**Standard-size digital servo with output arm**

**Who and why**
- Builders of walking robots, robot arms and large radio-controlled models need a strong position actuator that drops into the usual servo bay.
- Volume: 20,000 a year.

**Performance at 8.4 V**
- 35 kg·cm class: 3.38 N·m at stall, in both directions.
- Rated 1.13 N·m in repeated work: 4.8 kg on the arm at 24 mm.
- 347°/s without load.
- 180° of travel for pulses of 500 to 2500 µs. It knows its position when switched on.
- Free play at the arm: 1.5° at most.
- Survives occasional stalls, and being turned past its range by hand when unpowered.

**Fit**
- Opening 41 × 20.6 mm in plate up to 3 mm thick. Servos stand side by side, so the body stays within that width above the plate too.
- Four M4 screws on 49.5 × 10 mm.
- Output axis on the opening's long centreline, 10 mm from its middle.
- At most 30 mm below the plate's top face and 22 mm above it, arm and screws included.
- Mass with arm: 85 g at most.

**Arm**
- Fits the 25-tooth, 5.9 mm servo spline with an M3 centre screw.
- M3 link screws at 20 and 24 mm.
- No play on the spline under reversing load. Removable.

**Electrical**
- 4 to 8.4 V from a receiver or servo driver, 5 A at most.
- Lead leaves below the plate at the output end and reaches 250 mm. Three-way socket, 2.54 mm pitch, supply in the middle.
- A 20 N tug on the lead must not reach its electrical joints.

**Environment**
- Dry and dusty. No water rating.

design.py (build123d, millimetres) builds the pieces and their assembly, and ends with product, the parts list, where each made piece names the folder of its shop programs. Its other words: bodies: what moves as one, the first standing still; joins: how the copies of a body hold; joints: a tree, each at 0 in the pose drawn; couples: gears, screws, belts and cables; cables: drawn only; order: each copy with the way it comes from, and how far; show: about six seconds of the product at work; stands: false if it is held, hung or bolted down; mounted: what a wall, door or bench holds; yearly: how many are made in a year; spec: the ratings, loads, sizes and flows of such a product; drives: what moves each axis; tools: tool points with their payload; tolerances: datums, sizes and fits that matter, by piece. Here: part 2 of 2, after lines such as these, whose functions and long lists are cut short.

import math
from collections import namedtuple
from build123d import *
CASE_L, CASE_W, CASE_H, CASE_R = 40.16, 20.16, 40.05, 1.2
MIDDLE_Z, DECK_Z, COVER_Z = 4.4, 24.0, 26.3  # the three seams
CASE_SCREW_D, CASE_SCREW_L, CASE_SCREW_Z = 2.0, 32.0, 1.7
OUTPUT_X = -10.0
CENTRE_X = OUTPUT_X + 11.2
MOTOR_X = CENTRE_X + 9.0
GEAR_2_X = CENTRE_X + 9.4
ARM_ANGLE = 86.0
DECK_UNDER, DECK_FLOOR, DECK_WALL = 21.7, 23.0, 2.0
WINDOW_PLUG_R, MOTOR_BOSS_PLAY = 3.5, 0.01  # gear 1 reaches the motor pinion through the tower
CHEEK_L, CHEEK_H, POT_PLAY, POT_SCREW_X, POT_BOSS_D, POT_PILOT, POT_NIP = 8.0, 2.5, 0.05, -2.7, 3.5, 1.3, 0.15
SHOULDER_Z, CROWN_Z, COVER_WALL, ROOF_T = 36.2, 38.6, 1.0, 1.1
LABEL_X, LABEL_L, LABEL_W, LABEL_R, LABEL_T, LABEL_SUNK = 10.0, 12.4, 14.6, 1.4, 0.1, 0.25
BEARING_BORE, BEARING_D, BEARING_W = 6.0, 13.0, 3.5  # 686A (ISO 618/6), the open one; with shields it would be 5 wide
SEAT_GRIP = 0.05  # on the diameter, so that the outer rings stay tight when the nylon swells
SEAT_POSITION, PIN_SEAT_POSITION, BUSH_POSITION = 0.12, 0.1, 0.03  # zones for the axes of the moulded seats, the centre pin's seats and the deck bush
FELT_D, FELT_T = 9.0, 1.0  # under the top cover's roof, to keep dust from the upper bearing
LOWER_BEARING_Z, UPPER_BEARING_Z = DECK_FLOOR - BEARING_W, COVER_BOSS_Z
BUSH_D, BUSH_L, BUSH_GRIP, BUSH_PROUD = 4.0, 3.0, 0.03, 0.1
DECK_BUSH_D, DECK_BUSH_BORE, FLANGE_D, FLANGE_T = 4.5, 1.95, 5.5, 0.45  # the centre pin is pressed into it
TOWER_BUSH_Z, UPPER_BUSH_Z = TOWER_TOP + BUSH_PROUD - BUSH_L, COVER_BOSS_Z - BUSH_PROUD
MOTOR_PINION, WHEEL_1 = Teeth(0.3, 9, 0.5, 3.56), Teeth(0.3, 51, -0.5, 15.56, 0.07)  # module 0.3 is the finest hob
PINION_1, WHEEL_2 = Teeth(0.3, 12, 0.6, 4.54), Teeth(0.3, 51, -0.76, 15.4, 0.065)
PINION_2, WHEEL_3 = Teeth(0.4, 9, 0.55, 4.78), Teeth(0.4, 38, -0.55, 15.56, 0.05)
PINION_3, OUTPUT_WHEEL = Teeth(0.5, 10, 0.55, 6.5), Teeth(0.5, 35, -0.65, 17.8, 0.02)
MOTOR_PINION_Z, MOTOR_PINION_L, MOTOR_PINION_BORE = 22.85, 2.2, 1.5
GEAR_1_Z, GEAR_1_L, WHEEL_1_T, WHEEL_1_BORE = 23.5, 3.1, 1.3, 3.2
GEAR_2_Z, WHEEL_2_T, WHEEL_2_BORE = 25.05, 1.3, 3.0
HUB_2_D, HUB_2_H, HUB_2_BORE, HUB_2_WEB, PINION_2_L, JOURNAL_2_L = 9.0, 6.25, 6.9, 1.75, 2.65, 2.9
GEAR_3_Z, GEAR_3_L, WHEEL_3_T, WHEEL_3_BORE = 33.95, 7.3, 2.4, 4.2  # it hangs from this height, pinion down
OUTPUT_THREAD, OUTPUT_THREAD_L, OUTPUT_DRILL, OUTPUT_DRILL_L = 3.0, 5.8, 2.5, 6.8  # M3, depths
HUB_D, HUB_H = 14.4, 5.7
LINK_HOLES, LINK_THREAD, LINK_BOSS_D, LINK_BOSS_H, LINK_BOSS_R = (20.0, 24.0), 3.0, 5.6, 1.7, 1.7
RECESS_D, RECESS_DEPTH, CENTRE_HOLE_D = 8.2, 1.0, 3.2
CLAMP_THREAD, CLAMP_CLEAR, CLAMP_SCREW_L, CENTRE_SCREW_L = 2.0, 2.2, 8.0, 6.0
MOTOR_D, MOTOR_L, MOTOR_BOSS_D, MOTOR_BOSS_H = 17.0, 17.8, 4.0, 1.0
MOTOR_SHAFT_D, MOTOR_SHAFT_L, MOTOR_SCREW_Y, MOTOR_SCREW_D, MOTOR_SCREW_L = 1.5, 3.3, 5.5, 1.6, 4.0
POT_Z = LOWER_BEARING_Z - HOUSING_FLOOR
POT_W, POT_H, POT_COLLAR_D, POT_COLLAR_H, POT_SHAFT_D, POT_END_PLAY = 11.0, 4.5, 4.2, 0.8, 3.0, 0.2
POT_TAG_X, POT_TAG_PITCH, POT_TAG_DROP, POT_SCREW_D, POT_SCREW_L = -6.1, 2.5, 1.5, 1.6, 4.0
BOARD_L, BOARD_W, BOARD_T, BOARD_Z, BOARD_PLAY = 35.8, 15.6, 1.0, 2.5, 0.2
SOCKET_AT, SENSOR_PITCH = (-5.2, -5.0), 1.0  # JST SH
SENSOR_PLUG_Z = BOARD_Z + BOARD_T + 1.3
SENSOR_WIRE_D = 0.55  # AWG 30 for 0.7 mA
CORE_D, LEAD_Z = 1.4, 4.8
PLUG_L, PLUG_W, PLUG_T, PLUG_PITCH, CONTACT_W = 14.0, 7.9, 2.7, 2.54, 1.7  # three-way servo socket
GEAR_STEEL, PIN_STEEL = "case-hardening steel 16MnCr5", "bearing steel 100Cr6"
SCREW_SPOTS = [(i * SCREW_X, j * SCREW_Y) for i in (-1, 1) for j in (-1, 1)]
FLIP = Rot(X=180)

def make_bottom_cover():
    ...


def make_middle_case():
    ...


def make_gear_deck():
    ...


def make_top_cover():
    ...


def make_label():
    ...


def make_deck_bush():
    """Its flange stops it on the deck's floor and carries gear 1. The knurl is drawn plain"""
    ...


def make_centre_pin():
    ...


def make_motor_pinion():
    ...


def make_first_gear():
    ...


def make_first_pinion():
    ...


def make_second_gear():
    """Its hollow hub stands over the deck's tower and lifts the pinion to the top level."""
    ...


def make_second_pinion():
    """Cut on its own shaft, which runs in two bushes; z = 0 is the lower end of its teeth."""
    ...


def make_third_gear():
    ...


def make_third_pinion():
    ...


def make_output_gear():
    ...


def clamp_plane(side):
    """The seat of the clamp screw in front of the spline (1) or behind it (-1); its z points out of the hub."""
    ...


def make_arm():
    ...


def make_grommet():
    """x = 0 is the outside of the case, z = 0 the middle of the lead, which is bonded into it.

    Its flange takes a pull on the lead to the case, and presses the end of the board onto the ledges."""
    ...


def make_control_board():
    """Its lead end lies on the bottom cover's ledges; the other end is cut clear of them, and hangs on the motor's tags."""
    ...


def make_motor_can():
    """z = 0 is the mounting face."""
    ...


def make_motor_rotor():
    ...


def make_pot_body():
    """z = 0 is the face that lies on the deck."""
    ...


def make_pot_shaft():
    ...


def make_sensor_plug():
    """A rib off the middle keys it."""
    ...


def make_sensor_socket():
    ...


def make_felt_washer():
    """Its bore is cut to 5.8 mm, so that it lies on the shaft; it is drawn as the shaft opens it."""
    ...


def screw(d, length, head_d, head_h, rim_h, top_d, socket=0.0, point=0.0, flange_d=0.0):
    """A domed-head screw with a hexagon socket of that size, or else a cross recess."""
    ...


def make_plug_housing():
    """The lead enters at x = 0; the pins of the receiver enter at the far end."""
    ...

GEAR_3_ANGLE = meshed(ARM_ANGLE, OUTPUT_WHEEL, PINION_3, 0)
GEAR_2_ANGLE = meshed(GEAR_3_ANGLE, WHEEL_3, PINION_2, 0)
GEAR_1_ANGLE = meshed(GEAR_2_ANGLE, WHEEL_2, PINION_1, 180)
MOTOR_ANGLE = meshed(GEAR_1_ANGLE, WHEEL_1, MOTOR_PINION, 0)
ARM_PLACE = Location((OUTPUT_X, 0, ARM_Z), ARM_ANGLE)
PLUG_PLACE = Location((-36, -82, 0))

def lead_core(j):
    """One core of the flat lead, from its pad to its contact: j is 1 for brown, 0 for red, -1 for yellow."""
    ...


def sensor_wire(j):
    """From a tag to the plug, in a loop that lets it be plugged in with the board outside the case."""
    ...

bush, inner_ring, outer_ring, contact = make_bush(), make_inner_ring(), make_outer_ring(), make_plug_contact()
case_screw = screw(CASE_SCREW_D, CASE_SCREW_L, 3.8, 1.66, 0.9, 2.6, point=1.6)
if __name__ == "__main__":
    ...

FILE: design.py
    motor_screw = screw(MOTOR_SCREW_D, MOTOR_SCREW_L, 3.2, 1.3, 0.55, 2.0)
    pot_screw = screw(POT_SCREW_D, POT_SCREW_L, 3.2, 1.5, 0.75, 2.0, flange_d=5.4)
    clamp_screw = screw(CLAMP_THREAD, CLAMP_SCREW_L, 3.5, 1.3, 0.4, 1.9, socket=1.3)
    centre_screw = screw(OUTPUT_THREAD, CENTRE_SCREW_L, 5.7, 1.65, 0.3, 2.6, socket=2.0)
    assembly = Compound(children=[
        Location() * make_bottom_cover(),  # Bottom cover-1
        Location() * make_middle_case(),  # Middle case-1
        Location() * make_gear_deck(),  # Gear deck-1
        Location() * make_top_cover(),  # Top cover-1
        Location((LABEL_X, 0, CROWN_Z - LABEL_SUNK)) * make_label(),  # Label-1
        *[Location((x, y, CASE_SCREW_Z)) * FLIP * case_screw for x, y in SCREW_SPOTS],  # Case screw
        Location((CENTRE_X, 0, DECK_UNDER)) * make_deck_bush(),  # Deck bush-1
        Location((GEAR_2_X, 0, TOWER_BUSH_Z)) * bush,  # Pin bush-1
        *[Location((x, 0, UPPER_BUSH_Z)) * bush for x in (CENTRE_X, GEAR_2_X)],  # Pin bush
        Location((CENTRE_X, 0, DECK_UNDER)) * make_centre_pin(),  # Centre pin-1
        Location((MOTOR_X, 0, DECK_UNDER)) * make_motor_can(),  # Motor can-1
        Location((MOTOR_X, 0, DECK_UNDER)) * make_motor_rotor(),  # Motor rotor-1
        *[Location((MOTOR_X, j * MOTOR_SCREW_Y, DECK_FLOOR)) * motor_screw for j in (-1, 1)],  # Motor screw
        Location((MOTOR_X, 0, MOTOR_PINION_Z), MOTOR_ANGLE) * make_motor_pinion(),  # Motor pinion-1
        Location((CENTRE_X, 0, GEAR_1_Z), GEAR_1_ANGLE) * make_first_gear(),  # First gear-1
        Location((CENTRE_X, 0, GEAR_1_Z), GEAR_1_ANGLE) * make_first_pinion(),  # First pinion-1
        Location((GEAR_2_X, 0, GEAR_2_Z), GEAR_2_ANGLE) * make_second_gear(),  # Second gear-1
        Location((GEAR_2_X, 0, GEAR_2_Z + HUB_2_H), GEAR_2_ANGLE) * make_second_pinion(),  # Second pinion-1
        Location((CENTRE_X, 0, GEAR_3_Z), GEAR_3_ANGLE) * FLIP * make_third_gear(),  # Third gear-1
        Location((CENTRE_X, 0, GEAR_3_Z), GEAR_3_ANGLE) * FLIP * make_third_pinion(),  # Third pinion-1
        Location((OUTPUT_X, 0, LOWER_BEARING_Z), ARM_ANGLE) * make_output_gear(),  # Output gear-1
        *[Location((OUTPUT_X, 0, z)) * inner_ring for z in (LOWER_BEARING_Z, UPPER_BEARING_Z)],  # Bearing inner ring
        *[Location((OUTPUT_X, 0, z)) * outer_ring for z in (LOWER_BEARING_Z, UPPER_BEARING_Z)],  # Bearing outer ring
        Location((OUTPUT_X, 0, CASE_H - ROOF_T - FELT_T)) * make_felt_washer(),  # Felt washer-1
        Location((OUTPUT_X, 0, POT_Z)) * make_pot_body(),  # Potentiometer-1
        Location((OUTPUT_X, 0, POT_Z), ARM_ANGLE) * make_pot_shaft(),  # Potentiometer shaft-1
        Location((POT_SCREW_X, 0, POT_Z - POT_H)) * FLIP * pot_screw,  # Potentiometer screw-1
        Location((0, 0, BOARD_Z)) * make_control_board(),  # Control board-1
        Location((*SOCKET_AT, BOARD_Z + BOARD_T)) * make_sensor_socket(),  # Sensor socket-1
        Location((*SOCKET_AT, SENSOR_PLUG_Z)) * make_sensor_plug(),  # Sensor plug-1
        Location((-CASE_L / 2, 0, LEAD_Z)) * make_grommet(),  # Grommet-1
        PLUG_PLACE * make_plug_housing(),  # Plug housing-1
        *[PLUG_PLACE * Location((0, j * PLUG_PITCH, PLUG_T / 2)) * contact for j in (-1, 0, 1)],  # Plug contact
        ARM_PLACE * make_arm(),  # Arm-1
        ARM_PLACE * Location((0, 0, HUB_H - RECESS_DEPTH)) * centre_screw,  # Centre screw-1
        *[ARM_PLACE * clamp_plane(side).location * clamp_screw for side in (1, -1)],  # Clamp screw
    ])

UP, DOWN = [0, 0, 1], [0, 0, -1]
RATED_TORQUE, STALL_TORQUE = 1.13, 3.38  # N m at 8.4 V
LINK_POINT = list((ARM_PLACE * Pos(LINK_HOLES[1], 0, HUB_H)).position)
BLACK, BLUE = "#1d2230 plastic", "#00aaf5 anodised aluminium"
MOTOR = "brushed iron-core DC motor 1718, rated 8.4 V 13.9 W, 22800 rpm free, 5.5 A and 17.6 mNm at stall, knurled shaft"
POT = "potentiometer 5 k linear, 11 mm, endless, 220 degrees of track, slit blade shaft, with wires"
BEARING = "ball bearing 686A, open, 6 x 13 x 3.5"
SENSOR_CONNECTOR = "JST SH connector, 3-way, 1 mm pitch, top entry"
PLUG = "servo plug, 3-way socket, 2.54 mm pitch"
SEAM_Y, DECK_MID = (CASE_W - COVER_WALL) / 2, (DECK_UNDER + DECK_FLOOR) / 2


def gear_seat(x, z, diameter):
    """The limits of a moulded seat that carries a gear's axis."""
    return {"at": [x, 0, z], "d": diameter, "size": "JS11", "position": PIN_SEAT_POSITION if x == CENTRE_X else SEAT_POSITION}


product = {
    "name": "35 kg cm digital servo with clamping arm",
    "yearly": 20000,
    "pieces": {
        "Bottom cover": {"folder": "bottom_cover", "material": "PA6-GF30", "finish": BLACK},
        "Middle case": {"folder": "middle_case", "material": "aluminium 6063-T6", "finish": BLUE},
        "Gear deck": {"folder": "gear_deck", "material": "PA6-GF30", "finish": BLACK},
        "Top cover": {"folder": "top_cover", "material": "PA6-GF30", "finish": BLACK},
        "Label": {"folder": "label", "material": "PET", "finish": "#8f93a3 plastic"},
        "Pin bush": {"folder": "pin_bush", "material": "brass C360", "finish": "brass"},
        "Deck bush": {"folder": "deck_bush", "material": "brass C360", "finish": "brass"},
        "Centre pin": {"folder": "centre_pin", "material": PIN_STEEL, "finish": "steel"},
        "Motor pinion": {"folder": "motor_pinion", "material": "brass C360", "finish": "brass"},
        "First gear": {"folder": "first_gear", "material": GEAR_STEEL, "finish": "steel"},
        "First pinion": {"folder": "first_pinion", "material": GEAR_STEEL, "finish": "steel"},
        "Second gear": {"folder": "second_gear", "material": GEAR_STEEL, "finish": "steel"},
        "Second pinion": {"folder": "second_pinion", "material": GEAR_STEEL, "finish": "steel"},
        "Third gear": {"folder": "third_gear", "material": GEAR_STEEL, "finish": "steel"},
        "Third pinion": {"folder": "third_pinion", "material": GEAR_STEEL, "finish": "steel"},
        "Output gear": {"folder": "output_gear", "material": GEAR_STEEL, "finish": "steel"},
        "Arm": {"folder": "arm", "material": "aluminium 6061-T6", "finish": BLUE},
        "Grommet": {"folder": "grommet", "material": "rubber NBR", "finish": "black rubber"},
        "Control board": {"folder": "control_board", "material": "FR4", "finish": "green plastic"},
        "Case screw": {"bought": "TAPPING 2x32", "finish": "blackened steel"},
        "Motor screw": {"bought": "ISO7045 M1.6x4"},
        "Centre screw": {"bought": "ISO7380 M3x6", "finish": "chrome"},
        "Clamp screw": {"bought": "button head socket screw M2 x 8", "material": "stainless steel 304", "finish": "chrome",
                        "threads": [{"male": True, "d": CLAMP_THREAD, "pitch": 0.4, "from": [0, 0, 0], "to": [0, 0, -CLAMP_SCREW_L]}]},
        "Potentiometer screw": {"bought": "washer-head tapping screw 1.6 x 4", "material": "steel", "finish": "zinc steel",
                                "threads": [{"male": True, "d": POT_SCREW_D, "pitch": -0.6, "from": [0, 0, 0], "to": [0, 0, -POT_SCREW_L]}]},
        "Bearing inner ring": {"bought": BEARING, "material": "bearing steel 100Cr6", "finish": "steel", "grams": 0.9},
        "Bearing outer ring": {"bought": BEARING, "material": "bearing steel 100Cr6", "finish": "steel", "grams": 1.0},
        "Felt washer": {"bought": "felt washer 5.8 x 9 x 1, self-adhesive", "material": "wool felt", "finish": "black rubber", "grams": 0.01},  # as matt as rubber
        "Motor can": {"bought": MOTOR, "material": "steel", "finish": "zinc steel", "grams": 11,
                      "threads": [{"male": False, "d": MOTOR_SCREW_D, "pitch": 0.35, "from": [0, j * MOTOR_SCREW_Y, 0], "to": [0, j * MOTOR_SCREW_Y, -3.3]} for j in (-1, 1)]},
        "Motor rotor": {"bought": MOTOR, "material": "steel", "finish": "steel", "grams": 5},
        "Potentiometer": {"bought": POT, "material": "PBT-GF30", "finish": "black plastic", "grams": 1.0},
        "Potentiometer shaft": {"bought": POT, "material": "acetal (POM)", "finish": "black plastic", "grams": 0.3},
        "Sensor socket": {"bought": SENSOR_CONNECTOR, "material": "PA6", "finish": "white plastic", "grams": 0.08},
        "Sensor plug": {"bought": SENSOR_CONNECTOR, "material": "PBT-GF30", "finish": "white plastic", "grams": 0.04},
        "Plug housing": {"bought": PLUG, "material": "PA6", "finish": "black plastic", "grams": 0.25},
        "Plug contact": {"bought": PLUG, "material": "brass C260", "finish": "brass", "grams": 0.08},
    },
    "bodies": {
        "case": ["Middle case-1"],
        "output": ["Output gear-1", "Arm-1", "Centre screw-1", "Clamp screw-1", "Clamp screw-2", "Bearing inner ring-1", "Bearing inner ring-2", "Potentiometer shaft-1"],
        "gear 3": ["Third gear-1", "Third pinion-1"],
        "gear 2": ["Second gear-1", "Second pinion-1"],
        "gear 1": ["First gear-1", "First pinion-1"],
        "rotor": ["Motor rotor-1", "Motor pinion-1"],
    },
    # The inner rings are push fits on the output gear, and the potentiometer's blade is keyed in its slot.
    "joins": [
        ["Deck bush-1", "Gear deck-1", "press"], ["Pin bush-1", "Gear deck-1", "press"], ["Centre pin-1", "Deck bush-1", "press"],
        ["Pin bush-2", "Top cover-1", "press"], ["Pin bush-3", "Top cover-1", "press"],
        ["Bearing outer ring-1", "Gear deck-1", "press"], ["Bearing outer ring-2", "Top cover-1", "press"],
        ["Motor pinion-1", "Motor rotor-1", "press"],
        *[[f"{n} pinion-1", f"{n} gear-1", "press"] for n in ("First", "Second", "Third")],
        ["Arm-1", "Output gear-1", "clamp"], ["Label-1", "Top cover-1", "glue"], ["Felt washer-1", "Top cover-1", "glue"],
        ["Control board-1", "Motor can-1", "solder"], ["Sensor socket-1", "Control board-1", "solder"],
    ],
    "joints": [
        {"name": "output", "type": "hinge", "on": "case", "moves": "output", "at": [OUTPUT_X, 0, UPPER_BEARING_Z], "axis": UP, "range": [-90, 90]},
        {"name": "gear 3", "type": "hinge", "on": "case", "moves": "gear 3", "at": [CENTRE_X, 0, GEAR_3_Z - GEAR_3_L / 2], "axis": UP},
        {"name": "gear 2", "type": "hinge", "on": "case", "moves": "gear 2", "at": [GEAR_2_X, 0, GEAR_2_Z + HUB_2_H], "axis": UP},
        {"name": "gear 1", "type": "hinge", "on": "case", "moves": "gear 1", "at": [CENTRE_X, 0, GEAR_1_Z + GEAR_1_L / 2], "axis": UP},
        {"name": "rotor", "type": "hinge", "on": "case", "moves": "rotor", "at": [MOTOR_X, 0, DECK_UNDER], "axis": UP},
    ],
    "couples": [
        {"follows": "gear 3", "drive": "output", "ratio": -OUTPUT_WHEEL.count / PINION_3.count, "between": ["Third pinion-1", "Output gear-1"]},
        {"follows": "gear 2", "drive": "gear 3", "ratio": -WHEEL_3.count / PINION_2.count, "between": ["Second pinion-1", "Third gear-1"]},
        {"follows": "gear 1", "drive": "gear 2", "ratio": -WHEEL_2.count / PINION_1.count, "between": ["First pinion-1", "Second gear-1"]},
        {"follows": "rotor", "drive": "gear 1", "ratio": -WHEEL_1.count / MOTOR_PINION.count, "between": ["Motor pinion-1", "First gear-1"]},
    ],
    # The range is the controller's: there is no stop, and the output can be turned right round.
    # 16 mNm at 5 A x 355.9 x 0.6 efficiency = 3.4 N m at stall; 22800 rpm / 355.9 = 64.1 rpm or 384 degrees/s, before gear drag
    "drives": [{"joint": "output", "by": ["Motor can-1", "Motor rotor-1"], "rated": RATED_TORQUE, "peak": STALL_TORQUE, "speed": 347, "brake": False}],
    "tools": [{"on": "Arm-1", "at": LINK_POINT, "payload_kg": 4.8}],
    # Supply rail: 4 to 8.4 V from the receiver or servo driver, 5 A at most, by the red (plus) and brown (ground) cores to J1.
    # Logic rail: 3.3 V, 5 mA, from the board's regulator U2, for the controller U1 and the potentiometer.
    # Motor: on the H-bridge Q3 to Q6, which drives, brakes or coasts; its two tags are soldered into the board at M1.
    # The shunt R6 lets the controller hold the motor's current to 5 A, also when it reverses, and cut the drive in a lasting stall.
    # Potentiometer: three wires and a keyed plug to J2 (1 black, ground; 2 white, wiper; 3 red, 3.3 V); the wiper goes to the controller's analogue input, and reads zero off its track.
    # Command: 500 to 2500 us pulses by the yellow core to J1. There is no brake, fan or stop button: cutting the supply stops it.
    "cables": [
        *[{"d": CORE_D, "finish": f"{colour} plastic", "through": lead_core(j)} for j, colour in ((1, "#4a2a2e"), (0, "#d42a38"), (-1, "#f7b53c"))],
        *[{"d": SENSOR_WIRE_D, "finish": f"{colour} plastic", "through": sensor_wire(j)} for j, colour in ((1, "black"), (0, "white"), (-1, "red"))],
    ],
    "order": [
        {"put": ["Gear deck-1"]},
        # Both bearings are pressed in by their outer rings, so that no pressing force crosses the balls.
        {"put": ["Deck bush-1", "Pin bush-1"], "from": UP, "travel": 15},
        {"put": ["Bearing inner ring-1", "Bearing outer ring-1"], "from": UP, "travel": 12},
        # Gear 1 is laid flat beside the tower and pushed under its roof; the pin is pressed in through it, down to the anvil under the deck.
        {"group": "gear 1", "steps": [{"put": ["First gear-1"]}, {"put": ["First pinion-1"], "from": UP, "travel": 5}]},
        {"put": ["@gear 1"], "path": [[-2, 0, 0], [0, 0, 12]]},
        {"put": ["Centre pin-1"], "from": UP, "travel": 18},
        {"group": "motor", "steps": [{"put": ["Motor can-1", "Motor rotor-1"]}, {"put": ["Motor pinion-1"], "from": UP, "travel": 6}]},
        {"put": ["@motor"], "from": DOWN, "travel": 12},
        {"put": ["Motor screw-1", "Motor screw-2"], "from": UP, "travel": 20},  # with threadlocker
        {"put": ["Output gear-1"], "from": UP, "travel": 20},
        # The potentiometer comes with its wires and plug; its blade enters the output's slot in plain view.
        {"put": ["Potentiometer-1", "Potentiometer shaft-1"], "from": DOWN, "travel": 20},
        {"put": ["Potentiometer screw-1"], "from": DOWN, "travel": 20},
        {"group": "gear 2", "steps": [{"put": ["Second gear-1"]}, {"put": ["Second pinion-1"], "from": UP, "travel": 8}]},
        {"put": ["@gear 2"], "from": UP, "travel": 20},
        {"group": "gear 3", "steps": [{"put": ["Third gear-1"]}, {"put": ["Third pinion-1"], "from": DOWN, "travel": 8}]},
        {"put": ["@gear 3"], "from": UP, "travel": 20},  # then teeth, pin and journals are greased
        {"group": "cover", "steps": [{"put": ["Top cover-1"]}, {"put": ["Pin bush-2", "Pin bush-3"], "from": DOWN, "travel": 14},
                                     {"put": ["Felt washer-1"], "from": DOWN, "travel": 14},
                                     {"put": ["Bearing inner ring-2", "Bearing outer ring-2"], "from": DOWN, "travel": 14}]},
        {"put": ["@cover"], "from": UP, "travel": 20},
        {"put": ["Middle case-1"], "from": DOWN, "travel": 25},  # with heat-sink compound on the motor
        # The lead, with its grommet, is soldered to the board beforehand, and the sensor is plugged in outside the case; the order has no wires
        {"put": ["Grommet-1"], "from": DOWN, "travel": 8},
        {"group": "board", "steps": [{"put": ["Control board-1"]}, {"put": ["Sensor socket-1"], "from": UP, "travel": 8}, {"put": ["Sensor plug-1"], "from": UP, "travel": 8}]},
        {"put": ["@board"], "from": DOWN, "travel": 12},
        {"put": ["Bottom cover-1"], "from": DOWN, "travel": 8},
        {"put": [f"Case screw-{n}" for n in (1, 2, 3, 4)], "from": DOWN, "travel": 36},
        {"put": ["Label-1"], "from": UP, "travel": 8},
        {"put": ["Arm-1"], "from": UP, "travel": 8},
        {"put": ["Centre screw-1"], "from": UP, "travel": 10},  # with threadlocker, as are the clamp screws
        *[{"put": [f"Clamp screw-{n}"], "from": list((ARM_PLACE * clamp_plane(side).location).z_axis.direction), "travel": 30} for n, side in ((1, 1), (2, -1))],
        # The plug comes crimped on the bought lead; it is put last here
        {"put": ["Plug housing-1", "Plug contact-1", "Plug contact-2", "Plug contact-3"], "from": UP, "travel": 10},
    ],
    "show": [
        {"move": {"output": 90}, "seconds": 1.2},
        {"move": {"output": -90}, "seconds": 2.0},
        {"move": {"output": -45}, "seconds": 0.7},
        {"move": {"output": 45}, "seconds": 1.2},
        {"move": {"output": 0}, "seconds": 0.9},
    ],
    # The seats that set the gears' centres are measured from the centre pin's; the moulds' pins are cut steel-safe and trimmed to first shots.
    "tolerances": {
        "Gear deck": {"datums": [[0, SEAM_Y, COVER_Z], [CENTRE_X, 0, DECK_MID], [OUTPUT_X, 0, LOWER_BEARING_Z + BEARING_W / 2]],
                      "features": [gear_seat(CENTRE_X, DECK_MID, DECK_BUSH_D - BUSH_GRIP), gear_seat(GEAR_2_X, TOWER_BUSH_Z + BUSH_L / 2, BUSH_D - BUSH_GRIP),
                                   gear_seat(MOTOR_X, DECK_MID, MOTOR_BOSS_D + 2 * MOTOR_BOSS_PLAY), gear_seat(OUTPUT_X, LOWER_BEARING_Z + BEARING_W / 2, BEARING_D - SEAT_GRIP)]},
        "Top cover": {"datums": [[0, SEAM_Y, COVER_Z], [CENTRE_X, 0, UPPER_BUSH_Z + BUSH_L / 2], [OUTPUT_X, 0, UPPER_BEARING_Z + BEARING_W / 2]],
                      "features": [*[gear_seat(x, UPPER_BUSH_Z + BUSH_L / 2, BUSH_D - BUSH_GRIP) for x in (CENTRE_X, GEAR_2_X)],
                                   gear_seat(OUTPUT_X, UPPER_BEARING_Z + BEARING_W / 2, BEARING_D - SEAT_GRIP)]},
        "Deck bush": {"features": [{"at": [0, 0, DECK_MID - DECK_UNDER], "d": DECK_BUSH_BORE, "size": "H9", "position": BUSH_POSITION},
                                   {"at": [0, DECK_BUSH_D / 2, DECK_MID - DECK_UNDER], "position": BUSH_POSITION}]},
        "Motor pinion": {"features": [{"at": [0, 0, MOTOR_PINION_L / 2], "d": MOTOR_PINION_BORE, "size": "H9"}]},  # so that the motor's knurl always bites
    },
    "mounted": ["Top cover-1"],
    "stands": False,
    "spec": {"grams": 68.5, "volts": 8.4,
             "loads": [{"joint": "output", "newton_metres": STALL_TORQUE},
                       {"on": "Arm-1", "newtons": round(1000 * STALL_TORQUE / LINK_HOLES[1]), "way": list(ARM_PLACE.y_axis.direction), "at": LINK_POINT}]},
}
